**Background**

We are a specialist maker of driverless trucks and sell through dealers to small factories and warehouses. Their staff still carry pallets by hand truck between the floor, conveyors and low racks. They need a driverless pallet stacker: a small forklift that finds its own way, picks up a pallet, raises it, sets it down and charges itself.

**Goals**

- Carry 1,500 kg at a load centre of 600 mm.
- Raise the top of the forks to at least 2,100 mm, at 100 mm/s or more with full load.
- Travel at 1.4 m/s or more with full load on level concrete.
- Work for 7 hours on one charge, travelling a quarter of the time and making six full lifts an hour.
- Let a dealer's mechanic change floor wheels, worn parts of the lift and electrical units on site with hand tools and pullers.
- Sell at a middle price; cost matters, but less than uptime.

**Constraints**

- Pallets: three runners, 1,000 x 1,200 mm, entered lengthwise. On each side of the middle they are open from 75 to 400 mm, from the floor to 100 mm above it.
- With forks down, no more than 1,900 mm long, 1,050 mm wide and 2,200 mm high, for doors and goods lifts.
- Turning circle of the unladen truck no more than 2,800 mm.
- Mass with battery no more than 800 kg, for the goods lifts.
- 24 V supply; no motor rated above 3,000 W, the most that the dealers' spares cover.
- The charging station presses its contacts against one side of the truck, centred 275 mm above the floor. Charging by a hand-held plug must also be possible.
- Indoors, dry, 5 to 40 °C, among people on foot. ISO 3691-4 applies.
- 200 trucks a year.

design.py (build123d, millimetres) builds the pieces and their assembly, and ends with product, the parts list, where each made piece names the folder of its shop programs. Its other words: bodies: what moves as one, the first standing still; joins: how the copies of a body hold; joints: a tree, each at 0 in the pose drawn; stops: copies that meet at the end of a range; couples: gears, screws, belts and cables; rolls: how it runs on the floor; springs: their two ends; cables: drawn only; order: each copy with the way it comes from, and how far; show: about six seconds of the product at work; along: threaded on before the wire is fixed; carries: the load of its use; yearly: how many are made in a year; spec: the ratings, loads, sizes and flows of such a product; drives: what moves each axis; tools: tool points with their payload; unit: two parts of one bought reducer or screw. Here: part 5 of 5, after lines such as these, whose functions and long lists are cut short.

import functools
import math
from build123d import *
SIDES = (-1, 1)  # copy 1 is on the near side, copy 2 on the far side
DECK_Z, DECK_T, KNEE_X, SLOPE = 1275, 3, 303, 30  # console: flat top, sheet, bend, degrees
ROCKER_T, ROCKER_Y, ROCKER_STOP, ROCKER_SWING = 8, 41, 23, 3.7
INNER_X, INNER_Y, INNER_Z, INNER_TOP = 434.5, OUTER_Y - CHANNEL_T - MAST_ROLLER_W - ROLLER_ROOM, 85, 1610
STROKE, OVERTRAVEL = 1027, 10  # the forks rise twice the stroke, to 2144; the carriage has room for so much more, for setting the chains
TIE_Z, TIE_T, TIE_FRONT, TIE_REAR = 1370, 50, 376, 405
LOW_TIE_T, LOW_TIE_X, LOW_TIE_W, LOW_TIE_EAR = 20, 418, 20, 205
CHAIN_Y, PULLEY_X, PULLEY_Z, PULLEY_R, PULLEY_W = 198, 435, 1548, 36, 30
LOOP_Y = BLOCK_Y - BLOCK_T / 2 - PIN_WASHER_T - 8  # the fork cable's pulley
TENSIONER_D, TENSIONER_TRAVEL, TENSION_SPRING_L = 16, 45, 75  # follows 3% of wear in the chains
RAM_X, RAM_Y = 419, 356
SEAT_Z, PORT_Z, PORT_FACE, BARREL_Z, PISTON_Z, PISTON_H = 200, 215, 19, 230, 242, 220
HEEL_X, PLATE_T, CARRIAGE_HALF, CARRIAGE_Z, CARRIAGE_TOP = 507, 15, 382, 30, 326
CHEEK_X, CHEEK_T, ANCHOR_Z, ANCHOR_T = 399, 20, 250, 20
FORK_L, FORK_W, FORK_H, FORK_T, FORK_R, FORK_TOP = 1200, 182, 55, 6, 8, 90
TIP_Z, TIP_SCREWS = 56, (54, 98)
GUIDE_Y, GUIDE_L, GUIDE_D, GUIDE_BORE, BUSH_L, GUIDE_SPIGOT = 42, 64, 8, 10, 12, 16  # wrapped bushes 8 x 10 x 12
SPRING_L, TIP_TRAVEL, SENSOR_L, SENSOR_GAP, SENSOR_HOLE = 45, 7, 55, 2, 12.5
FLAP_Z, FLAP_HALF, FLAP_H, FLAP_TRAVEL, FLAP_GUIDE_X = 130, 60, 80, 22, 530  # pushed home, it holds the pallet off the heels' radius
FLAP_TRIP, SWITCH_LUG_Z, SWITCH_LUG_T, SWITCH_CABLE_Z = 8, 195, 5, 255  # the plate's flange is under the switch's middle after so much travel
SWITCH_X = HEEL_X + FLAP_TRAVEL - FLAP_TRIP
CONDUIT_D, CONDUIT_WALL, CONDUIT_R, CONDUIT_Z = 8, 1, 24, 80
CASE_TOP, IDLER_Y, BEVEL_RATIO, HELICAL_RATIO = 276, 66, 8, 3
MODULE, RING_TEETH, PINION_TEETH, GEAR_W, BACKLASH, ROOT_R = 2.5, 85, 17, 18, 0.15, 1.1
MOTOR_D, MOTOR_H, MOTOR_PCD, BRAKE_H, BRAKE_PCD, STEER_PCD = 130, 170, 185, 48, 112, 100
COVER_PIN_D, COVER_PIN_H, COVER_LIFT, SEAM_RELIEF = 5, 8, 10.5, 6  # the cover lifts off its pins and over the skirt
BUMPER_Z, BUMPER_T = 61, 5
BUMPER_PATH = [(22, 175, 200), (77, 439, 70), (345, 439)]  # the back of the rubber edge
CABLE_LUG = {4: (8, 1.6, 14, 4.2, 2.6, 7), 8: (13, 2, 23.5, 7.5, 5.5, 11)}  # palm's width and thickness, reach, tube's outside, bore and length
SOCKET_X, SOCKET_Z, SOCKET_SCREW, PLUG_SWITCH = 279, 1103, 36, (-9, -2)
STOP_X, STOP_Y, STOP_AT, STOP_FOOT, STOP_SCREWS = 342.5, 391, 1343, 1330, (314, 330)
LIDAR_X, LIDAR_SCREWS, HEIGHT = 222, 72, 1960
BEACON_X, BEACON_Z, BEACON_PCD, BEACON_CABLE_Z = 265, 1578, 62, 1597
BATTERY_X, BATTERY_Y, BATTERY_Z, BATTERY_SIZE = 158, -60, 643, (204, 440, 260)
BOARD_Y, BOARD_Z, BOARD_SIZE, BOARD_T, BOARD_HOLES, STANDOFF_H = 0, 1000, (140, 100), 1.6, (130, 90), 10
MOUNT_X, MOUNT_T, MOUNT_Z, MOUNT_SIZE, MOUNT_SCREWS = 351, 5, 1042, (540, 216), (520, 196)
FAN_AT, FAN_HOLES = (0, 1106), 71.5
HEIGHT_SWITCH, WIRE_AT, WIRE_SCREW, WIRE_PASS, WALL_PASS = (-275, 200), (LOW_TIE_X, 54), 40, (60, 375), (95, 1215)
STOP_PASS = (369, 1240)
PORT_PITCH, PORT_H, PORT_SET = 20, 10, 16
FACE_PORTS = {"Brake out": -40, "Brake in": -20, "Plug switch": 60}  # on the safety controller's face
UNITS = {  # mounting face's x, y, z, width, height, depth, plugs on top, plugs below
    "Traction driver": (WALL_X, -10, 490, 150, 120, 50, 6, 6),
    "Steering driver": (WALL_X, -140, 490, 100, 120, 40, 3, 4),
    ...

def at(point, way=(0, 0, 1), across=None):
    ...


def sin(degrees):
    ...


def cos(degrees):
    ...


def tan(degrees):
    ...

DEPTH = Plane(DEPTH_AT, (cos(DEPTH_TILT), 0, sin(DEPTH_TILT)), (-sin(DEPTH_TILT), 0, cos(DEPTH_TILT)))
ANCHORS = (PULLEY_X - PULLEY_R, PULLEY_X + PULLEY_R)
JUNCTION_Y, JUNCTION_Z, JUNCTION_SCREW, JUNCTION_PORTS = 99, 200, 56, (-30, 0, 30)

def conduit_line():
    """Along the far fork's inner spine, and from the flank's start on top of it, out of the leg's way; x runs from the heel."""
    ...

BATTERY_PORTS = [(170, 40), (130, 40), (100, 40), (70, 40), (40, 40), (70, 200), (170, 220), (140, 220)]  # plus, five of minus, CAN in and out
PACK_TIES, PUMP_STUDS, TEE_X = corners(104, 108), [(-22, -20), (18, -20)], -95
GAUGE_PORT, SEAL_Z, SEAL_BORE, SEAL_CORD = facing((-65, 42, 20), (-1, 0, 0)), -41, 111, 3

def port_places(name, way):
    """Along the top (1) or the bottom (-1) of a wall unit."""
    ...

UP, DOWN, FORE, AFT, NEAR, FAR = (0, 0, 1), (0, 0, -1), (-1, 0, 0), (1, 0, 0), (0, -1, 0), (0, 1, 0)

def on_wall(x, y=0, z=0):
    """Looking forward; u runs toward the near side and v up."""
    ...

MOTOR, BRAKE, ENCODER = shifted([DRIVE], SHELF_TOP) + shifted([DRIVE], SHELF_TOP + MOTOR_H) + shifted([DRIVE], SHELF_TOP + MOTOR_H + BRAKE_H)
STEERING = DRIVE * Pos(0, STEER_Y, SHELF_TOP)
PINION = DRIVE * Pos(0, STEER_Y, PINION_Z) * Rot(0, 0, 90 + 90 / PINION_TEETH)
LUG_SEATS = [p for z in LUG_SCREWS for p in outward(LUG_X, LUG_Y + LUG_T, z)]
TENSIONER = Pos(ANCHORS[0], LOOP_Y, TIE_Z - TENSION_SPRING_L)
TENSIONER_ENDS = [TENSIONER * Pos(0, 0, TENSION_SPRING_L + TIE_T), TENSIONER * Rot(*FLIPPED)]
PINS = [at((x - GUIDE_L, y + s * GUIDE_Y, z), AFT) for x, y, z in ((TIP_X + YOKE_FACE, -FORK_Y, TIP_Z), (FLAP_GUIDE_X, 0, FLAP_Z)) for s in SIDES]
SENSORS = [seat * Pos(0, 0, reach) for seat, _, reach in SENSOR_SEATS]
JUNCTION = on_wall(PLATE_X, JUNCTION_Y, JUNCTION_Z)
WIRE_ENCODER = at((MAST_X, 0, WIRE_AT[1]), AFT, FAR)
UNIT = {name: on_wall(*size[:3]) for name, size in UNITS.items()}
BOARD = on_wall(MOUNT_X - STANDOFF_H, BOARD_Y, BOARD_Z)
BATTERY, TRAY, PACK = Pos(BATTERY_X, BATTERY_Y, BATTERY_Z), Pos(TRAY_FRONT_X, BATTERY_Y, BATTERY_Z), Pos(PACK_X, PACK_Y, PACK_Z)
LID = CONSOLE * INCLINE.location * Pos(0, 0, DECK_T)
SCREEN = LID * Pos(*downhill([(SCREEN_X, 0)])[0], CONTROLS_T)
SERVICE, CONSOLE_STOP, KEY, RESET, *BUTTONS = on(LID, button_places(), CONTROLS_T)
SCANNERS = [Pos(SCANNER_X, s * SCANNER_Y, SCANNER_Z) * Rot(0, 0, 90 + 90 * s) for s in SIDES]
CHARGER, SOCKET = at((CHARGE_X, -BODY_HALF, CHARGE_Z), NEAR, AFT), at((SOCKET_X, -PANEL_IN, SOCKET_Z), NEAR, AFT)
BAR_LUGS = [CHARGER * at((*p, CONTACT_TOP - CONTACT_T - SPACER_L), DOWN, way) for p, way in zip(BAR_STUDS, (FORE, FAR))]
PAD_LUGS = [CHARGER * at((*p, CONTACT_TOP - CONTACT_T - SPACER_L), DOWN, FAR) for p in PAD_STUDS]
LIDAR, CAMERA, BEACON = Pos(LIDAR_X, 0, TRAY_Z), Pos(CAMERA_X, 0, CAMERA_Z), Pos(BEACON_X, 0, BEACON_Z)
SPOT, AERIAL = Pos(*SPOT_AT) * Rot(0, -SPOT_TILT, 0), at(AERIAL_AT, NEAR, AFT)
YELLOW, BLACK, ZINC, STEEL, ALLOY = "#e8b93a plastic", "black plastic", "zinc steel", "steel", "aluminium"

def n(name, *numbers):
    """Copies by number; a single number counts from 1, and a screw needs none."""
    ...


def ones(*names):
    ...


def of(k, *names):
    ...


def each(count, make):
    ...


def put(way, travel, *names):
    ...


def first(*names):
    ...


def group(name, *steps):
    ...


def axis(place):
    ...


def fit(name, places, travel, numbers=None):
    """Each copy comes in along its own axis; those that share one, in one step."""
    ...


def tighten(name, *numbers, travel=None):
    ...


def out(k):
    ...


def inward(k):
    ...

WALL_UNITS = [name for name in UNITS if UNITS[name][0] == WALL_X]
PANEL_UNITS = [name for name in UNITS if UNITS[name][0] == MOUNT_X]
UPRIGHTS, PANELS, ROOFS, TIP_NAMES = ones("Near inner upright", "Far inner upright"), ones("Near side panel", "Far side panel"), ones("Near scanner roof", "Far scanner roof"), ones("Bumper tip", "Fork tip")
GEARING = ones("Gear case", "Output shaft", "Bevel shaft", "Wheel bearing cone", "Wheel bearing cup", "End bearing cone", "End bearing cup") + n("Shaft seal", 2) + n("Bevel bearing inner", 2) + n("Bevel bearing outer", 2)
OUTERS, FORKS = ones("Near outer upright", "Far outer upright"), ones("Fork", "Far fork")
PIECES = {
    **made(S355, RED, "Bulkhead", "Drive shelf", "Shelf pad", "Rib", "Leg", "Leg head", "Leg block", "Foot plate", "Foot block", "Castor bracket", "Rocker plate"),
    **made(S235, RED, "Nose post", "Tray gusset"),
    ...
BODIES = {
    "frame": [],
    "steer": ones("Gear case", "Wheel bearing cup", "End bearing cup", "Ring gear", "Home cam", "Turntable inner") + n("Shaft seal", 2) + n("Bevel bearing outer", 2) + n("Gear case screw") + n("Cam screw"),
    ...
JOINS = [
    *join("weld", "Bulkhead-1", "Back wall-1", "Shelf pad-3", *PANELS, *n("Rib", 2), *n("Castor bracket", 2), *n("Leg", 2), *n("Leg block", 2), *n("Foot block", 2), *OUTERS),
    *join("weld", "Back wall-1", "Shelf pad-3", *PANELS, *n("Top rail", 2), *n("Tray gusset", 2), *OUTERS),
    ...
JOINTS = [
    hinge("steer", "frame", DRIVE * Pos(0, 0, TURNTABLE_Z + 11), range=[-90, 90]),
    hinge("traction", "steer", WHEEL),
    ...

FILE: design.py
def bogie_steps(k):
    a, b = 2 * k - 1, 2 * k
    rollers = [group(f"roller {j}", first(f"Load roller-{j}"), *[put(out(i), 20, *of(i, "Roller bearing inner", "Roller bearing outer")) for i in (2 * j - 1, 2 * j)],
                     put(FAR, 100, f"Roller pin-{j}"), *[put(out(i), 15, f"Roller shim-{i}") for i in (2 * j - 1, 2 * j)]) for j in (a, b)]
    plates = [group(f"rocker plate {j}", first(f"Rocker plate-{j}"), put(out(j), 12, f"Rocker bush-{j}")) for j in (a, b)]
    return [*rollers, *plates, group(f"bogie {k}", first(f"@rocker plate {a}"), put(FAR, 20, f"@roller {a}"), put(FAR, 20, f"@roller {b}"), put(FAR, 20, f"@rocker plate {b}"), put(UP, 40, *n("Spring pin", *range(4 * k - 3, 4 * k + 1)))),
            put(DOWN, 80, f"@bogie {k}"), *[put(out(j), 30, *of(j, "Rocker pivot", "Rocker stop")) for j in (a, b)]]


def cylinder_steps(k):
    return [group(f"piston {k}", first(f"Piston-{k}"), put(DOWN, 30, f"Piston guide ring-{k}"), put(DOWN, 15, f"Piston seal-{k}")),
            group(f"rod {k}", first(f"Piston rod-{k}"), *tighten("Piston stud", k), put(DOWN, 50, f"@piston {k}")),
            group(f"gland {k}", first(f"Gland-{k}"), put(UP, 35, f"Rod guide ring-{k}"), put(UP, 15, f"Wiper-{k}")),
            group(f"cylinder {k}", first(f"Cylinder barrel-{k}"), put(DOWN, 15, f"Cylinder base-{k}"), put(UP, 30, f"Cylinder sleeve-{k}"), put(AFT, 20, f"Cylinder lug-{k}"), put(out(k), 30, f"Lug rib-{k}"),
                  put(FORE, 10, f"Breather-{k}"), put(UP, 1300, f"@rod {k}"), put(UP, 100, f"@gland {k}"), put(UP, 30, f"Rod head-{k}")),
            {"put": [f"@cylinder {k}"], "path": [[0, 0, 14], [0, 80 * out(k)[1], 0]]}]


def sensor_steps(k, name):
    back = [-v for v in axis(SENSORS[k - 1])]
    return [put(back, 65, name), put(back, 50, f"Sensor nut-{2 * k - 1}"), put(axis(SENSORS[k - 1]), 120, f"Sensor nut-{2 * k}")]


def anchor_steps(*numbers):
    return [step for k in numbers for step in (group(f"anchor {k}", first(f"Chain anchor-{k}"), put(DOWN, 90, f"Anchor lock nut-{k}")), put(UP, 75, f"@anchor {k}"), put(DOWN, 36, f"Anchor nut-{k}"))]


def plate_steps(name, *numbers):
    pins = [group(f"guide pin {k}", first(f"Guide pin-{k}"), put(FORE, 10, f"Guide washer-{k}"), *tighten("Guide screw", k)) for k in numbers]
    return [*pins, *[put(FORE, 115, f"@guide pin {k}") for k in numbers], put(AFT, 50, *n("Plate spring", *numbers)), put(AFT, 50, name), *tighten("Plate screw", *numbers)]


FACING_UP, FACING_DOWN = axis(LID), [-v for v in axis(LID)]
LOW_TIE_WAY = [[0, 0, 520], [150, 0, 0]]  # over the carriage and down ahead of it
ORDER = [
    # the welded frame
    first("Bulkhead-1"), put(UP, 30, "Back wall-1"), put(FORE, 30, *n("Rib", 2)), put(UP, 30, *n("Shelf pad", 3)), put(DOWN, 110, *n("Nose post", 2)), put(DOWN, 140, *n("Castor bracket", 2)),
    put(FORE, 30, *n("Top rail", 2)), put(FORE, 30, *n("Tray gusset", 2)), put(AFT, 30, *n("Leg", 2)), put(AFT, 30, *n("Leg head", 2)), put(AFT, 120, *n("Leg block", 2)),
    *each(2, lambda k: [put(out(k), 60, PANELS[k - 1]), put(FORE, 90, f"Cover lug-{k}"), put(out(k), 20, f"Side bumper lug-{k}"), put(UP, 1300, OUTERS[k - 1]),
                        put(UP, 1200, f"Front wing-{k}"), put(out(k), 70, f"Rear wing-{k}"), put(out(k), 70, f"Clamp block-{k}"), put(out(k), 70, f"Cylinder seat-{k}"),
                        put(AFT, 100, f"Foot plate-{k}"), put(DOWN, 70, f"Foot block-{k}"), put(FORE, 30, f"Stop lug-{k}")]),
    put(FORE, 70, "Cross tie-1"),
    # drivers, wheels and the drive
    put(FORE, 280, "Drive shelf-1"), *tighten("Shelf screw"), put(UP, 20, *n("Cover pin", 2)),
    put(FORE, 280, *ones(*WALL_UNITS)), *tighten("Unit screw", travel=280),
    *each(2, bogie_steps), *tighten("Pivot set screw"), *sensor_steps(1, "Proximity switch-1"), *sensor_steps(2, "Proximity switch-2"),
    *each(2, lambda k: [put(DOWN, 160, *of(k, "Castor plate", "Castor fork", "Castor wheel"))]), *tighten("Castor screw", travel=150),
    group("drive", first(*GEARING), put(NEAR, 60, *ones("Wheel centre", "Drive tyre")), *tighten("Wheel screw"), put(UP, 20, "Ring gear-1"), put(UP, 20, "Home cam-1"), *tighten("Cam screw"),
          put(UP, 20, *ones("Turntable inner", "Turntable outer")), *tighten("Gear case screw")),
    put(DOWN, 330, "@drive"), *tighten("Turntable screw"),
    group("motor", first(*ones("Traction stator", "Traction rotor")), put(DOWN, 25, "Input pinion-1"), *tighten("Input pinion screw"),
          put(AFT, 10, "Key-2"), put(UP, 70, *ones("Brake body", "Brake disc")), *tighten("Brake screw"), put(UP, 20, "Motor encoder-1"), *tighten("Encoder screw")),
    put(UP, 100, "@motor"), *tighten("Motor screw"),
    group("steering", first(*ones("Steering motor", "Steering shaft")), put(tuple(Plane(PINION).x_dir), 10, "Key-1"), put(DOWN, 25, "Steering pinion-1"), put(DOWN, 10, "Pinion washer-1"), *tighten("Pinion screw")),
    put(UP, 70, "@steering"), *tighten("Steering motor screw"),
    # power pack, electrics and the tower, while the wall is open behind
    group("pack", first("Pack manifold-1"), put(DOWN, 210, "Tank seal-1"), put(DOWN, 210, "Oil tank-1"), put(UP, 20, "Pump motor-1"), *tighten("Tie bolt"), put(FORE, 50, "Pressure sensor-1")),
    put(FORE, 200, "@pack"), *tighten("Pack screw", travel=200), put(AFT, 20, *n("Grommet", 2)), put(FORE, 20, *n("Wall grommet", 2)), *each(2, lambda k: [put(inward(k), 15, f"Scanner grommet-{k}")]),
    group("tensioner", first("Tension tube-1"), put(DOWN, 10, "Tension washer-2"), put(DOWN, 15, "Cable gland-2"), put(UP, 160, "Tension spring-1")),
    put(DOWN, 160, "@tensioner"), put(UP, 10, "Tension washer-1"), put(UP, 20, "Cable gland-1"),
    group("panel", first("Mounting panel-1"), put(FORE, 20, *ones("Fan", *PANEL_UNITS), *n("Standoff", 6)), put(FORE, 20, "IO board-1"), *tighten("Panel unit screw"), *tighten("Fan screw"), *tighten("Board screw")),
    put(FORE, 20, *n("Panel spacer", 4)), put(FORE, 40, "@panel"), *tighten("Mounting screw"),
    put(AFT, 20, "Wire encoder-1"), *tighten("Wire encoder screw"),
    group("sensors", first("Depth bracket-1"), {"put": n("Weld nut", 2), "path": [[0, 0, -10], [-60, 0, 0]]}, put(AFT, 8, "Thin grommet-1"), put([-v for v in DEPTH.z_dir], 20, *ones("Depth camera", "Depth window")), *tighten("Depth camera screw"), put(UP, 60, "Sensor tray-1"), *tighten("Depth bracket screw")),
    group("tower", first("Column-1"), put(AFT, 20, "Column pad-1"), put(UP, 140, "Tower hood-1"), put(FAR, 20, "Hood cheek-1"), put(FORE, 20, "Beacon shelf-1"), put(FORE, 10, "Column grommet-1"), {"put": ["@sensors"], "path": [[-200, 0, 0]]}, *tighten("Hood screw"),
          put(UP, 30, *ones("Lidar body", "Lidar dome")), *tighten("Lidar screw"), put(FORE, 30, "Camera bracket-1"), *tighten("Camera bracket screw"), put(FORE, 12, "Small grommet-1"), put(FORE, 50, "Camera-1", *n("Camera lamp", 4)), *tighten("Camera screw"),
          put(UP, 20, *ones("Beacon base", "Beacon lens")), {"put": n("Beacon screw"), "path": [[0, 0, 95], [-220, 0, 0]]},
          group("spot", first("Spot bracket-1"), put(FORE, 50, *ones("Spot lamp", "Spot lens")), *tighten("Spot screw")), put(FORE, 60, "@spot"), *tighten("Spot bracket screw"), put(NEAR, 20, "Aerial-1")),
    put(FORE, 100, "@tower"), *tighten("Column screw"), *tighten("Pad screw"),
    # cylinders, carriage and inner mast
    *each(2, cylinder_steps), *fit("Lug washer", LUG_SEATS, 10), *tighten("Lug screw"), put(FORE, 20, *n("Burst valve", 2)), put(AFT, 90, *n("Cylinder guard", 2)), *tighten("Guard screw"), *anchor_steps(1, 2),
    group("carriage", first("Carriage plate-1"), put(AFT, 50, *n("Carriage post", 2)), put(UP, 20, "Carriage bar-1"), put(FORE, 20, *n("Carriage cheek", 2)), put(FORE, 110, *n("Anchor lug", 2)), put(AFT, 20, "Switch lug-1"),
          put(AFT, 40, *n("Fork spine", 4)), put(AFT, 40, *n("Heel doubler", 4)), put(UP, 40, *n("Fork conduit", 2)), put(UP, 70, *FORKS), put(AFT, 40, *n("Fork shank", 2)), put(AFT, 20, *TIP_NAMES), put(DOWN, 50, *n("Tip yoke", 2)), *tighten("Tip screw"),
          *[put(out(k), 20, *of(k, "Carriage stub", "Carriage roller")) for k in range(1, 5)], *anchor_steps(3, 4), put(FORE, 15, "Cable gland-3"), put(FORE, 20, "Junction box-1"), *tighten("Junction screw"),
          put(FORE, 50, *n("Guide sleeve", 2)), put(FORE, 20, *n("Guide bush", 1, 3, 5, 7)), put(AFT, 30, *n("Guide bush", 2, 4, 6, 8)),
          *sensor_steps(3, "Proximity switch-3"), *sensor_steps(4, "Bump switch-1"), *sensor_steps(5, "Tip sensor-1"), *sensor_steps(6, "Tip sensor-2"),
          *plate_steps("Bump plate-1", 1, 2), *plate_steps("Pallet plate-1", 3, 4)),
    *each(2, lambda k: [group(f"pulley {k}", first(f"Chain pulley-{k}"), put(out(k), 40, f"Pulley bush-{k}")),
                        group(f"block {k}", first(f"Pulley block-{k}"), put(out(k), 20, f"@pulley {k}"), put(out(k), 75, f"Pulley pin-{k}"), *tighten("Pin set screw", k),
                              put(inward(k), 10, f"Pin washer-{k}"), put(inward(k), 85, f"Chain keeper-{k}"))]),
    group("mast", first("Crossmember-1"), put(DOWN, 20, *UPRIGHTS), put(DOWN, 20, *ones("Front rib", "Rear rib")), put(AFT, 40, *n("Mast stop", 2)), *[put(out(k), 20, *of(k, "Roller stub", "Mast roller")) for k in range(1, 5)],
          put(DOWN, 20, "@block 1"), put(DOWN, 20, "@block 2"), *tighten("Block screw"), put(NEAR, 20, "Cable pulley-1"), put(NEAR, 40, "Shoulder screw-1"), *tighten("Pin screw"), put(FORE, 20, "Guard plate-1"), *tighten("Guard plate screw"),
          put(DOWN, 500, "@carriage")),
    put(UP, 1950, "@mast"), *tighten("Rod set screw"), {"put": ["Low tie-1"], "path": LOW_TIE_WAY},
    *[{"put": [f"Low tie screw-{k}"], "path": [[0, 70 * inward(k)[1], 0], *LOW_TIE_WAY]} for k in (1, 2)],
    # battery, fittings and covers
    put(UP, 20, "Battery tray-1"), *tighten("Tray screw"), put(FORE, 220, "Battery-1"), put(FORE, 220, "Battery strap-1"), *tighten("Strap screw"),
    put(FAR, 25, "Charge socket-1"), *tighten("Socket screw"),
    group("contacts", first("Charge insulator-1"), put(NEAR, 15, *n("Bar insert", 4), *n("Pad insert", 2)), put(NEAR, 15, *n("Charge bar", 2), *n("Signal pad", 2)), *tighten("Bar screw"), *tighten("Bar terminal"), *tighten("Signal pad screw"), *tighten("Pad terminal")),
    put(NEAR, 35, "@contacts"), *tighten("Insulator screw"), *[put(FAR, travel, *n(f"Bar {name}", 2), *n(f"Pad {name}", 2)) for name, travel in (("spacer", 35), ("lug", 18), ("washer", 16), ("nut", 14))],
    group("cover", first("Front cover-1"), put(AFT, 40, "Front insert-1"), put(AFT, 30, *n("Cover bracket", 4))), {"put": ["@cover"], "path": [[0, 0, COVER_LIFT], [-260, 0, 0]]}, *tighten("Cover screw"),
    group("skirt", first("Skirt-1"), put(AFT, 20, *n("Skirt pad", 2)), put(FORE, 20, *n("Front bumper lug", 2))), put(FORE, 130, "@skirt"), *tighten("Skirt screw"),
    group("bumper", first("Bumper plate-1"), put(DOWN, 20, "Bumper rail-1"), put(DOWN, 40, "Safety edge-1")), put(FORE, 380, "@bumper"), *tighten("Bumper screw"),
    *each(2, lambda k: [group(f"scanner {k}", first(ROOFS[k - 1]), put(DOWN, 40, f"Scanner holder-{k}"), put(DOWN, 60, *of(k, "Scanner body", "Scanner window")), *tighten("Scanner screw", *range(4 * k - 3, 4 * k + 1))),
                        put(out(k), 80, f"@scanner {k}"), *tighten("Roof screw", k, k + 2), {"put": [f"Scanner hoop-{k}"], "path": [[0, 0, 2], [0, 80 * out(k)[1], 0]]}, *tighten("Hoop screw", k, k + 2),
                        group(f"stop {k}", first(f"Stop bracket-{k}"), put(out(k), 10, f"Stop legend-{k}"), put(out(k), 20, *of(k + 1, "Stop collar", "Stop head")), put(inward(k), 10, f"Contact block-{k + 1}")),
                        put(FORE, 70, f"@stop {k}"), *tighten("Stop bracket screw", 2 * k - 1, 2 * k)]),
    group("controls", first("Control panel-1"), put(FACING_UP, 45, *ones("Screen case", "Screen glass")), *tighten("Screen screw"),
          put(FACING_UP, 20, *ones("Stop collar", "Stop head")), put(FACING_UP, 20, *ones("Reset collar", "Reset head")), put(FACING_UP, 20, *ones("Key switch", "Switch key")),
          put(FACING_UP, 35, "Service socket-1", *n("Push button", 4)), put(FACING_DOWN, 30, *n("Contact block", 1, 4, 5), *n("Button nut", 5))),
    group("console", first("Console frame-1"), put(UP, 20, "Console lid-1"), *tighten("Nose screw"), put(FACING_UP, 45, "@controls"), *tighten("Control panel screw"), put(UP, 15, *n("Lid cup", 2))),
    {"put": ["@console"], "path": [[0, 0, 12], [-60, 0, 0], [-40, 0, 100]]}, *tighten("Cup screw"),
]

BEND = 3.4  # diameters
GLAND_REACH, SLACK_Z = 21.5, 1110  # washer and gland at each end of the tensioner, and the loop under it that it draws on
IO_SOCKETS = {name: (18 * (k % 7 - 3), 38 - 76 * (k // 7)) for k, name in enumerate(
    ("Button 1", "Button 2", "Button 3", "Button 4", "Fan", "Beacon", "Spot", "Computer", None, "Supply", "Sounder", "Coil", "Pad 1", "Pad 2")) if name}


def cable(d, colour, *points, body="frame", ends_on=None):
    """Straight from point to point, with round bends; it starts and ends at a plug."""
    spots = [p.position if isinstance(p, Location) else Vector(p) for p in points]
    ways = [(b - a).normalized() for a, b in zip(spots, spots[1:])]
    marks = [(spots[0], ways[0])]
    for spot, a, b in zip(spots[1:], ways, ways[1:]):
        lead = BEND * d * tan(a.get_angle(b) / 2)
        marks += [(spot - a * lead, a), (spot + b * lead, b)]
    held = [(body, *mark) for mark in marks] + [(ends_on or body, spots[-1], ways[-1])]
    return {"d": d, "finish": f"{colour} rubber", "through": [[on, [round(v, 2) for v in p], [round(v, 4) for v in way]] for on, p, way in held]}


def plug(name, k):
    """Of a wall unit: 1, 2 and so on along its top, -1, -2 along its bottom, from the far side."""
    way = 1 if k > 0 else -1
    return UNIT[name] * at((port_places(name, way)[abs(k) - 1], way * (UNITS[name][4] / 2 + PORT_H), UNITS[name][5] - PORT_SET), (0, way, 0))


def face_plug(name):
    """Of the safety controller."""
    return UNIT["Safety controller"] * Pos(FACE_PORTS[name], 0, UNITS["Safety controller"][5] + PORT_H)


def io(name):
    return BOARD * Pos(*IO_SOCKETS[name], BOARD_T)


def pole(k):
    x, z = BATTERY_PORTS[k]
    return BATTERY * at((x, -BATTERY_SIZE[1] / 2 - PORT_H, z), NEAR)


def behind(place, z, x=0, y=0):
    return place * at((x, y, -z), DOWN)


def lug_mouth(place, d):
    _, _, reach, tube, *_ = CABLE_LUG[d]
    return place * at((reach, 0, tube / 2), AFT)


def to_stop(s):
    """Through the back wall and round the console's edge, so that the console lifts off without it."""
    y, z = s * STOP_PASS[0], STOP_PASS[1]
    return [(390, y, z), (390, y, DECK_Z + 17), (STOP_X - 7, y, DECK_Z + 17), (STOP_X - 7, y, STOP_AT - 17)]


def in_conduit(s):
    return [(HEEL_X + p[0], s * p[1], CONDUIT_Z) for p in conduit_line()[1:-1]]


def over_pulley(y, start, end, body="frame"):
    """From the fixed end, over a pulley of the inner mast, down to the carriage."""
    arc = [["lift", [PULLEY_X - PULLEY_R * cos(a), y, PULLEY_Z + PULLEY_R * sin(a)], [sin(a), 0, cos(a)]] for a in range(0, 181, 30)]
    return [[body, [ANCHORS[0], y, start], list(UP)], *arc, ["carriage", [ANCHORS[1], y, end], list(DOWN)]]


BAR_LEAD_Y, PAD_LEAD_Y = lug_mouth(BAR_LUGS[0], 8).position.Y, lug_mouth(PAD_LUGS[0], 4).position.Y

# Rails. 24 V power, 235 A (380 A peak): battery, 250 A fuse and main contactor on 50 mm2, then a fuse at the head of each branch: 160 A and 25 mm2 to the
# pump controller (150 A), 100 A and 16 mm2 to the traction driver (65 A, 190 A peak), 40 A and 6 mm2 to the steering driver (20 A, 40 A peak).
# Charging, 75 A on 16 mm2 and a 125 A fuse: from the socket, or from the bars through the charge contactor, which the I/O board closes when the station
# bridges the signal pads. 24 V control: 10 A fuse, key switch, converter (6 A), to computer, network switch, safety controller and I/O board. The key
# switch also feeds the drivers' key inputs, which precharge them before the main contactor closes. The network switch feeds lidar and camera (13 W of its 30 W).
# Traction driver: motor, encoder, and the brake by way of the safety controller. Steering driver: gear motor, its encoder and the home switch. Pump controller: pump motor, lowering valve,
# draw-wire encoder and pressure sensor; it shuts the valve when the pressure falls under the empty carriage's, as it does when the forks land and the chains go slack.
# Safety controller, which feeds its own sensors: three stops, reset, scanners, safety edge, height switch, second channels of speed and steering angle,
# tip sensors, bump switch, pallet switch, the charging socket's plug switch and the contactor's mirror contact. It drops the main contactor, the drivers' torque inputs
# and the pump's enable, and its two monitored relay contacts break the brake's 1.25 A, whatever the driver does. It does so too for as long as a charging plug is in.
# I/O board, on RS-485: lamps, sounder, fan, buttons, signal pads and the charge contactor's coil.
CABLES = [
    # Cables are tied to the walls and to each other every 150 mm; the ties are left out
    # The console's leads hang in loops: it lifts by 100, to be unplugged
    *[{"d": 11.8, "finish": "blackened steel", "through": over_pulley(s * CHAIN_Y, TIE_Z + TIE_T + 41, ANCHOR_Z + 68)} for s in SIDES],
    # draw wire and hoses
    {"d": 1, "finish": STEEL, "through": [["frame", [WIRE_AT[0], 0, WIRE_AT[1] + 27], list(UP)], ["lift", [WIRE_AT[0], 0, INNER_Z + LOW_TIE_T], list(UP)]]},
    cable(13, "black", PACK * at((TEE_X, -26, 0), NEAR), (194, 162, 600), (194, 162, 424), (305, 162, 424), (305, -RAM_Y, 424), (305, -RAM_Y, PORT_Z), on_wall(RAM_X - PORT_FACE - 46, -RAM_Y, PORT_Z)),  # near hose
    cable(13, "black", PACK * at((TEE_X, 26, 0), FAR), (194, 369, 600), (194, 369, PORT_Z), (305, 369, PORT_Z), (339, RAM_Y, PORT_Z), on_wall(RAM_X - PORT_FACE - 46, RAM_Y, PORT_Z)),  # far hose
    # power
    cable(12, "red", pole(0), (328, -350, 683), plug("Fuse holder", 3)),  # battery plus
    cable(12, "red", plug("Fuse holder", -1), (328, -320, 512), (240, -320, 512), (240, -235, 512), (240, -235, 608), (328, -235, 608), plug("Main contactor", 2)),  # 250 A fuse
    cable(12, "red", plug("Main contactor", -1), plug("Branch fuses", 1)),  # link to the branch fuses
    cable(9, "red", plug("Branch fuses", -3), (328, -255, 344), (336, 166, 344), plug("Pump controller", -1)),  # pump plus
    cable(8, "red", plug("Branch fuses", -2), (328, -235, 360), (330, 20, 360), plug("Traction driver", -2)),  # traction plus
    cable(5, "red", plug("Branch fuses", -1), (328, -215, 376), (340, -110, 376), plug("Steering driver", -1)),  # steering plus
    cable(9, "black", pole(1), (288, -350, 683), (288, -350, 396), (288, 60, 396), (336, 146, 364), plug("Pump controller", -2)),  # pump minus
    cable(9, "black", pole(2), (258, -350, 683), (258, -350, 352), (304, -200, 352), (304, -70, 352), (330, 0, 378), plug("Traction driver", -3)),  # traction and steering minus, 25 mm2
    cable(5, "black", plug("Traction driver", -4), (330, -20, 400), (296, -20, 400), (296, -130, 400), (340, -130, 400), plug("Steering driver", -2)),  # steering minus
    cable(7, "orange", plug("Traction driver", 1), (330, 40, 592), (330, 90, 592), (230, 90, 592), (230, 90, 536), (230, 80, 512), MOTOR * Pos(15, MOTOR_D / 2 + 15, 160 + PORT_H)),  # phase U
    cable(7, "orange", plug("Traction driver", 2), (330, 20, 600), (330, 80, 600), (210, 80, 600), MOTOR * Pos(-5, MOTOR_D / 2 + 15, 160 + PORT_H)),  # phase V
    cable(7, "orange", plug("Traction driver", 3), (330, 0, 608), (330, 80, 608), (190, 80, 608), MOTOR * Pos(-25, MOTOR_D / 2 + 15, 160 + PORT_H)),  # phase W
    cable(9, "red", plug("Pump controller", 1), (336, 156, 568), (215, 156, 568), (215, 230, 568), (215, 230, 700), (215, 196, 872), (307, 230, 872), PACK * Pos(*PUMP_STUDS[1], 225 + PORT_H)),  # pump motor plus
    cable(9, "black", plug("Pump controller", 2), (336, 136, 560), (176, 136, 560), (176, 136, 624), (176, 230, 624), (176, 230, 872), (267, 230, 872), PACK * Pos(*PUMP_STUDS[0], 225 + PORT_H)),  # pump motor minus
    cable(7, "orange", plug("Steering driver", 1), (340, -120, 632), (290, -120, 632), (290, -120, 576), (290, -128, 552), (290, -128, 510), STEERING * at((48, 0, 175), AFT)),  # steering motor
    # charging
    cable(8, "red", lug_mouth(BAR_LUGS[1], 8), (274, BAR_LEAD_Y, 376), (274, -272, 376), (336, -272, 376), (336, -330, 376), plug("Charge contactor", -1)),  # plus bar
    cable(8, "red", plug("Charge contactor", 2), (336, -340, 504), (328, -340, 528), plug("Fuse holder", -2)),  # 125 A fuse
    cable(8, "black", lug_mouth(BAR_LUGS[0], 8), (216, BAR_LEAD_Y, 231), (228, BAR_LEAD_Y, 683), pole(3)),  # minus bar
    cable(8, "red", behind(SOCKET, 36, 4, 8), (283, -310, 1111), (283, -310, 1016), (216, -310, 1016), (216, -310, 664), (328, -310, 664), plug("Fuse holder", 1)),  # socket plus
    cable(8, "black", behind(SOCKET, 36, -22, 8), (257, -318, 1111), (257, -318, 1016), (257, -378, 1016), (257, -378, 928), (228, -378, 888), (228, -378, 843), pole(5)),  # socket minus
    cable(3, "grey", lug_mouth(PAD_LUGS[0], 4), (255, PAD_LEAD_Y, 912), (296, PAD_LEAD_Y, 912), (296, PAD_LEAD_Y, 962), (296, -36, 962), io("Pad 1")),  # signal pad, feed
    cable(3, "grey", lug_mouth(PAD_LUGS[1], 4), (293, PAD_LEAD_Y, 880), (293, -288, 880), (320, -288, 880), (320, -288, 936), (320, -54, 936), (320, -54, 962), io("Pad 2")),  # signal pad, return
    cable(4, "grey", plug("Charge contactor", 1), (336, -320, 496), (280, -320, 496), (280, -360, 496), (280, -360, 962), (280, -18, 962), io("Coil")),  # charge contactor coil
    # control supply
    cable(3, "red", plug("Fuse holder", 2), (328, -330, 632), (360, -330, 632), (360, -330, 1128), (262, -330, 1128), (262, -156, 1128), (262, -156, 1211), behind(KEY, 33, 5, -11)),  # 10 A fuse

    cable(3, "red", behind(KEY, 33, -5, -11), (253, -156, 1206), (253, -156, 920), (253, -128, 920), (331, -128, 920), (331, -175, 920), plug("Converter", -1)),  # key switch
    cable(3, "red", plug("Converter", -3), (331, -215, 920), (360, -215, 920), (360, -304, 920), (360, -304, 624), (360, -280, 624), (360, -280, 408), (360, -40, 408), (330, -40, 408), plug("Traction driver", -5)),  # key inputs, passed on in the CAN cable
    cable(3, "black", pole(4), (198, -304, 683), (198, -304, 912), (198, -195, 912), (331, -195, 912), plug("Converter", -2)),  # control minus
    cable(4, "grey", plug("Converter", 4), (331, -225, 1056), (331, -258, 1056), (331, -258, 1168), (331, -190, 1168), (301, -190, 1168), plug("Safety controller", 7)),  # safety controller
    cable(4, "grey", plug("Converter", 3), (331, -205, 1016), (295, -205, 1016), (295, 114, 1016), (311, 139, 1016), (311, 160, 1016), plug("Computer", -3)),  # computer
    cable(4, "grey", plug("Converter", 2), (331, -185, 1056), (331, 30, 1056), (331, 30, 1008), (331, 130, 1008), plug("Network switch", 5)),  # network switch
    cable(4, "grey", plug("Converter", 1), (331, -165, 1016), (331, 18, 1016), (300, 18, 1016), (300, 18, 962), io("Supply")),  # I/O board
    # CAN, from the computer to the draw-wire encoder
    cable(5, "purple", plug("Computer", -2), (311, 180, 952), (311, -258, 952), (328, -288, 952), (328, -312, 952), (328, -312, 863), pole(6)),  # battery
    cable(5, "purple", pole(7), (298, -320, 863), (340, -320, 863), (340, -320, 616), (340, -280, 616), (340, -280, 400), (340, -170, 400), plug("Steering driver", -4)),  # steering driver
    cable(5, "purple", plug("Steering driver", -3), (340, -150, 392), (296, -150, 392), (296, -60, 392), (330, -60, 392), plug("Traction driver", -6)),  # traction driver
    cable(5, "purple", plug("Traction driver", -1), (330, 40, 360), (296, 40, 360), (296, 126, 360), (336, 126, 360), plug("Pump controller", -3)),  # pump controller
    cable(4, "purple", plug("Pump controller", -4), (336, 106, 375), (336, 54, 375), (386, 54, 375), (386, 54, 144), (386, 20, 104), WIRE_ENCODER * at((20, 28, 14), (0, 1, 0))),  # draw-wire encoder
    # drives
    cable(4, "black", plug("Traction driver", 4), (330, -20, 584), (248, -20, 584), (248, 176, 584), (248, 176, 912), (248, -130, 912), (248, -130, 1100), face_plug("Brake in")),  # brake output, to the relay contacts
    cable(4, "yellow", face_plug("Brake out"), (260, -110, 1100), (260, -110, 912), (260, 176, 912), (260, 176, 584), (260, 0, 584), (300, 0, 584), (300, 0, 537), BRAKE * at((70, 0, 32), AFT)),  # brake
    cable(5, "green", plug("Traction driver", 5), (330, -40, 584), (330, -78, 584), (276, -78, 584), (249, -78, 571), (225, -78, 571), ENCODER * at((10, -37, 18), NEAR)),  # motor encoder
    cable(5, "green", plug("Safety controller", -3), (301, -120, 920), (205, -120, 920), (205, -296, 920), (205, -296, 571), ENCODER * at((-10, -37, 18), NEAR)),  # second speed channel
    cable(5, "green", plug("Steering driver", 2), (340, -140, 632), (340, -72, 632), (340, -72, 560), (340, -108, 560), (300, -108, 560), (270, -128, 549), STEERING * at((48, 0, 214), AFT)),  # steering encoder
    cable(5, "green", plug("Safety controller", -1), (301, -80, 928), (215, -80, 928), (215, -296, 928), (215, -296, 549), STEERING * at((0, -48, 214), NEAR)),  # second angle channel
    cable(4, "black", plug("Steering driver", 3), (340, -160, 632), (215, -160, 632), (215, 94, 632), behind(SENSORS[0], SENSOR_L + 6)),  # home switch
    cable(4, "black", plug("Pump controller", 3), (336, 116, 576), (336, 176, 576), (224, 176, 576), (224, 176, 648), (224, 340, 648), (289, 340, 648), PACK * Pos(0, 90, 28)),  # lowering valve
    cable(4, "black", plug("Pump controller", 4), (336, 96, 592), (336, 128, 592), (160, 128, 592), (160, 292, 592), (160, 292, 620), PACK * GAUGE_PORT.location * Pos(0, 0, 46)),  # pressure sensor
    # stop circuit
    cable(4, "yellow", plug("Safety controller", -4), (301, -140, 920), (272, -140, 920), (272, -296, 920), (272, -296, 576), (272, -60, 576), (330, -60, 576), plug("Traction driver", 6)),  # torque off, passed on in the CAN cable
    cable(4, "yellow", plug("Safety controller", 2), (301, -90, 1168), (272, -90, 1168), (272, -90, 912), (272, 176, 912), (272, 176, 584), (272, 86, 584), (272, 86, 376), (336, 86, 376), plug("Pump controller", -5)),  # pump enable
    cable(4, "yellow", plug("Safety controller", -5), (301, -160, 912), (336, -160, 912), (336, -296, 912), (280, -296, 912), (280, -296, 584), (280, -215, 584), (328, -215, 584), plug("Main contactor", 1)),  # main contactor coil
    cable(4, "yellow", plug("Safety controller", 9), (301, -230, 1168), (248, -230, 1168), (248, -296, 1168), (248, -296, 592), (248, -255, 592), (328, -255, 592), plug("Main contactor", 3)),  # its mirror contact
    cable(4, "yellow", plug("Safety controller", 5), (301, -150, 1181), (301, -180, 1181), (301, -180, 1152), (245, -180, 1152), (245, -180, 1090), (212, -174, 1090), (212, -174, 1181), behind(CONSOLE_STOP, 33, 5, 11)),  # console stop
    cable(4, "yellow", plug("Safety controller", 8), (301, -210, 1240), (301, -369, 1240), *to_stop(-1)),  # near stop
    cable(4, "yellow", plug("Safety controller", 3), (301, -110, 1240), (301, 369, 1240), *to_stop(1)),  # far stop
    cable(4, "yellow", plug("Safety controller", 6), (301, -170, 1168), (270, -170, 1168), (270, -170, 1086), (240, -170, 1086), (240, -170, 1168), (262, -174, 1200), (262, -174, 1210), behind(RESET, 33, 5, 11)),  # reset
    cable(4, "yellow", behind(SOCKET, 36, *PLUG_SWITCH), (270, -260, 1101), (235, -260, 1101), (235, -210, 1100), face_plug("Plug switch")),  # charging plug in
    cable(4, "black", plug("Safety controller", -8), (301, -220, 920), (301, -378, 920), (301, -378, 177), (301, -344, 177), (249, -344, 177), (249, -419, 177), SCANNERS[0] * Pos(0, 0, 52)),  # near scanner
    cable(4, "black", plug("Safety controller", -2), (301, -100, 912), (301, 378, 912), (301, 378, 177), (301, 344, 177), (249, 344, 177), (249, 419, 177), SCANNERS[1] * Pos(0, 0, 52)),  # far scanner
    cable(3, "black", plug("Safety controller", -7), (301, -200, 1032), (322, -200, 1032), (322, -378, 1032), (322, -378, 47), (360, -378, 47), (360, -445, 47), at((BUMPER_PATH[-1][0], -BUMPER_PATH[-1][1] - 6, BUMPER_Z - 14), AFT)),  # safety edge
    cable(4, "black", plug("Safety controller", -6), (301, -180, 928), (336, -180, 928), (336, -368, 928), (336, -368, 200), (304, -368, 200), (304, -275, 200), behind(SENSORS[1], SENSOR_L + 6)),  # height switch
    # network, cameras and console
    cable(5, "blue", plug("Computer", -1), (311, 200, 1016), (270, 200, 1016), (270, 246, 1016), (331, 246, 1016), (331, 210, 1016), plug("Network switch", 1)),  # computer
    cable(5, "blue", plug("Safety controller", 4), (301, -130, 1192), (339, -130, 1192), (339, -130, 1150), (339, 190, 1150), (290, 190, 1150), (290, 190, 1048), (331, 190, 1000), plug("Network switch", 2)),  # safety controller
    cable(4.5, "blue", LIDAR * at((37.5, 0, 27), AFT), (279, 0, 1913), (279, 0, 1872), (279, 62, 1872), (331, 62, 1872), (331, 62, 1016), (331, 170, 1016), plug("Network switch", 3)),  # lidar
    cable(4.5, "blue", CAMERA * at((16, 0, 0), AFT), (331, 0, 1858), (331, 48, 1858), (331, 48, 1008), (295, 48, 1008), (295, 150, 1008), (331, 150, 1008), plug("Network switch", 4)),  # camera
    cable(4, "black", DEPTH.location * at((38, 20, -11), AFT), (180, 20, 1787), (311, 20, 1787), (311, 20, 1848), (311, 56, 1848), (345, 56, 1848), (345, 56, 1144), (345, 160, 1144), (345, 160, 1176), (311, 160, 1176), plug("Computer", 3)),  # depth camera
    cable(3, "black", behind(AERIAL, 7), (341, -50, 1604), (341, -50, 1584), (356, -50, 1560), (356, -50, 1152), (356, 140, 1152), (356, 140, 1176), (311, 140, 1176), plug("Computer", 4)),  # aerial
    cable(6, "black", behind(SCREEN, 38, 0, 40), (229, 40, 1183), (229, 40, 1144), (229, 200, 1144), (229, 200, 1192), (311, 200, 1192), plug("Computer", 1)),  # touchscreen
    cable(4, "black", behind(SERVICE, 24), (203, -145, 1187), (203, -145, 1160), (311, -145, 1160), (311, -145, 1200), (311, 180, 1200), plug("Computer", 2)),  # service socket
    # I/O board
    cable(4, "white", plug("Computer", -4), (311, 140, 1024), (311, 54, 1024), (311, 54, 962), io("Computer")),  # RS-485
    cable(3, "grey", behind(BUTTONS[0], 28), (205, 145, 1184), (205, 145, 1038), (205, 54, 1038), io("Button 1")),  # button
    cable(3, "grey", behind(BUTTONS[1], 28), (205, 185, 1184), (205, 185, 1032), (205, 50, 1032), (300, 50, 1032), (320, 36, 1038), io("Button 2")),  # button
    cable(3, "grey", behind(BUTTONS[2], 28), (255, 145, 1213), (255, 145, 1064), (255, 18, 1064), (290, 18, 1064), (320, 18, 1038), io("Button 3")),  # button
    cable(3, "grey", behind(BUTTONS[3], 28), (255, 185, 1213), (255, 185, 1056), (255, 0, 1056), (300, 0, 1056), (320, 0, 1038), io("Button 4")),  # button
    cable(3, "black", on_wall(MOUNT_X, *FAN_AT) * at((40, 0, 12), AFT), (339, -54, 1106), (315, -54, 1106), (315, -18, 1106), (315, -18, 1038), io("Fan")),  # fan
    cable(4, "black", BEACON * at((24, 0, BEACON_CABLE_Z - BEACON_Z), AFT), (330, 0, 1597), (330, 0, 1152), (330, -36, 1152), (300, -36, 1152), (300, -36, 1038), io("Beacon")),  # beacon
    cable(4, "black", SPOT * at((22, 0, 0), AFT), (305, 0, 1746), (305, 0, 1848), (305, -42, 1848), (351, -42, 1848), (351, -42, 1160), (339, -54, 1136), (339, -54, 1096), (310, -54, 1096), (310, -54, 1038), io("Spot")),  # spot lamp
    cable(3, "black", plug("Sounder", 1), (337, -106, 1008), (315, -106, 1008), (315, 0, 1008), (315, 0, 962), io("Sounder")),  # sounder
    # forks
    cable(6, "black", plug("Safety controller", 1), (301, -70, 1215), (301, *WALL_PASS), (ANCHORS[0], *WALL_PASS), (ANCHORS[0], WALL_PASS[0], SLACK_Z), (ANCHORS[0], LOOP_Y, SLACK_Z), TENSIONER_ENDS[1] * Pos(0, 0, GLAND_REACH), ends_on="cable tensioner"),  # fork cable, up to the tensioner
    {"d": 6, "finish": "black rubber", "through": over_pulley(LOOP_Y, TIE_Z + TIE_T + GLAND_REACH, JUNCTION_Z + 24 + PORT_H, "cable tensioner")},  # fork cable, for drag chains
    *[cable(d, "black", JUNCTION * Pos(u, -24 - PORT_H, 12), *way, behind(SENSORS[k], SENSOR_L + 6), body="carriage") for u, (d, k, way) in zip(JUNCTION_PORTS, (
        (5, 5, [(480, 129, 140), (480, 143, 110), (480, 143, CONDUIT_Z), *in_conduit(1), (1533, 135, CONDUIT_Z), (1533, 225, CONDUIT_Z), (1590, 225, TIP_Z)]),  # far tip
        (5, 4, [(480, 99, CONDUIT_Z), (480, -143, CONDUIT_Z), *in_conduit(-1), (1533, -135, CONDUIT_Z), (1533, -193, CONDUIT_Z), (1590, -193, TIP_Z)]),  # near tip
        (4, 2, [(480, 69, 150), (450, 69, 150), (450, 0, 150), (450, 0, SWITCH_CABLE_Z), (SWITCH_X, 0, SWITCH_CABLE_Z)])))],  # pallet switch
    cable(4, "black", behind(SENSORS[4], SENSOR_L + 6), (1608, -193, TIP_Z), (1608, -225, TIP_Z), behind(SENSORS[3], SENSOR_L + 6), body="carriage"),  # bump switch, from a Y plug at the tip sensor
]

product = {
    "name": "Driverless pallet stacker, 1500 kg",
    "yearly": 200,
    "pieces": PIECES,
    "bodies": BODIES,
    "joins": JOINS,
    "joints": JOINTS,
    "stops": [{"joint": "lift", "at": 0, "between": ["Mast stop-1", "Clamp block-1"]}, {"joint": "lift", "at": STROKE, "between": ["Piston-1", "Gland-1"]},
              {"joint": "carriage", "at": 0, "between": ["Carriage cheek-1", "Leg-1"]}, {"joint": "carriage", "at": STROKE + OVERTRAVEL, "between": ["Carriage cheek-1", "Crossmember-1"]},
              {"joint": "bump plate", "at": 0, "between": ["Guide washer-1", "Tip yoke-1"]}, {"joint": "bump plate", "at": TIP_TRAVEL, "between": ["Bump plate-1", "Bumper tip-1"]},
              {"joint": "pallet plate", "at": 0, "between": ["Guide washer-3", "Guide sleeve-1"]}, {"joint": "pallet plate", "at": FLAP_TRAVEL, "between": ["Pallet plate-1", "Carriage plate-1"]},
              {"joint": "cable tensioner", "at": 0, "between": ["Tension washer-1", "Cross tie-1"]}, {"joint": "cable tensioner", "at": TENSIONER_TRAVEL, "between": ["Tension tube-1", "Cross tie-1"]},
              *[{"joint": f"rocker {k}", "at": s * ROCKER_SWING, "between": of(2 * k, "Rocker plate", "Rocker stop")} for k in (1, 2) for s in SIDES]],
    "couples": [{"follows": "steering pinion", "drive": "steer", "ratio": -RING_TEETH / PINION_TEETH, "between": ["Steering pinion-1", "Ring gear-1"]},
                {"follows": "bevel shaft", "drive": "traction", "ratio": BEVEL_RATIO, "between": ["Bevel shaft-1", "Output shaft-1"], "unit": True},
                {"follows": "traction rotor", "drive": "bevel shaft", "ratio": -HELICAL_RATIO, "between": ["Input pinion-1", "Bevel shaft-1"], "unit": True},
                {"follows": "carriage", "drive": "lift", "ratio": 1, "cable": True}],
    "springs": [{"copy": f"Plate spring-{k}", "from": ["carriage", list((pin * Pos(0, 0, GUIDE_L)).position)], "to": ["bump plate" if k <= 2 else "pallet plate", list((pin * Pos(0, 0, GUIDE_L + SPRING_L)).position)]}
                for k, pin in enumerate(PINS, 1)] + [{"copy": "Tension spring-1", "from": ["frame", [ANCHORS[0], LOOP_Y, TIE_Z]], "to": ["cable tensioner", list(TENSIONER.position)]}],
    "rolls": {"along": list(AFT), "wheels": [["traction", "Drive tyre-1"]] + [[f"load roller {k}", f"Load roller-{k}"] for k in range(1, 5)] + [[f"castor wheel {k}", f"Castor wheel-{k}"] for k in (1, 2)]},
    "drives": [{"joint": "steer", "by": ["Steering motor-1", "Steering shaft-1"], "rated": 200, "peak": 400, "speed": 90},
               {"joint": "traction", "by": ["Traction stator-1", "Traction rotor-1"], "rated": 100, "peak": 290, "speed": 797, "brake": True, "with": "steer"},
               {"joint": "lift", "by": ["Cylinder barrel-1", "Piston rod-1"], "rated": 35000, "peak": 40000, "speed": 58, "brake": True}],  # both cylinders, 140 and 160 bar; their brake is the check valve
    "tools": [{"on": "Fork-1", "at": [HEEL_X + 600, 0, FORK_TOP], "payload_kg": 1500}],
    "carries": [{"on": FORKS, "newtons": 14715}],
    "cables": CABLES,
    "order": ORDER,
    "show": [{"move": {"roll": 500}, "seconds": 1.2}, {"move": {"lift": STROKE}, "seconds": 1.8}, {"move": {"lift": 60}, "seconds": 1.2}, {"move": {"roll": 0}, "seconds": 1},
             {"move": {"steer": 90}, "seconds": 0.6}, {"move": {"steer": 0, "lift": 0}, "seconds": 0.6}],
    "spec": {"size": [1707, None, HEIGHT], "grams": 700000, "volts": 24, "watts": 3000, "run_hours": 7,
             "loads": [{"in": "Cylinder barrel-1", "bar": 160}]},
}
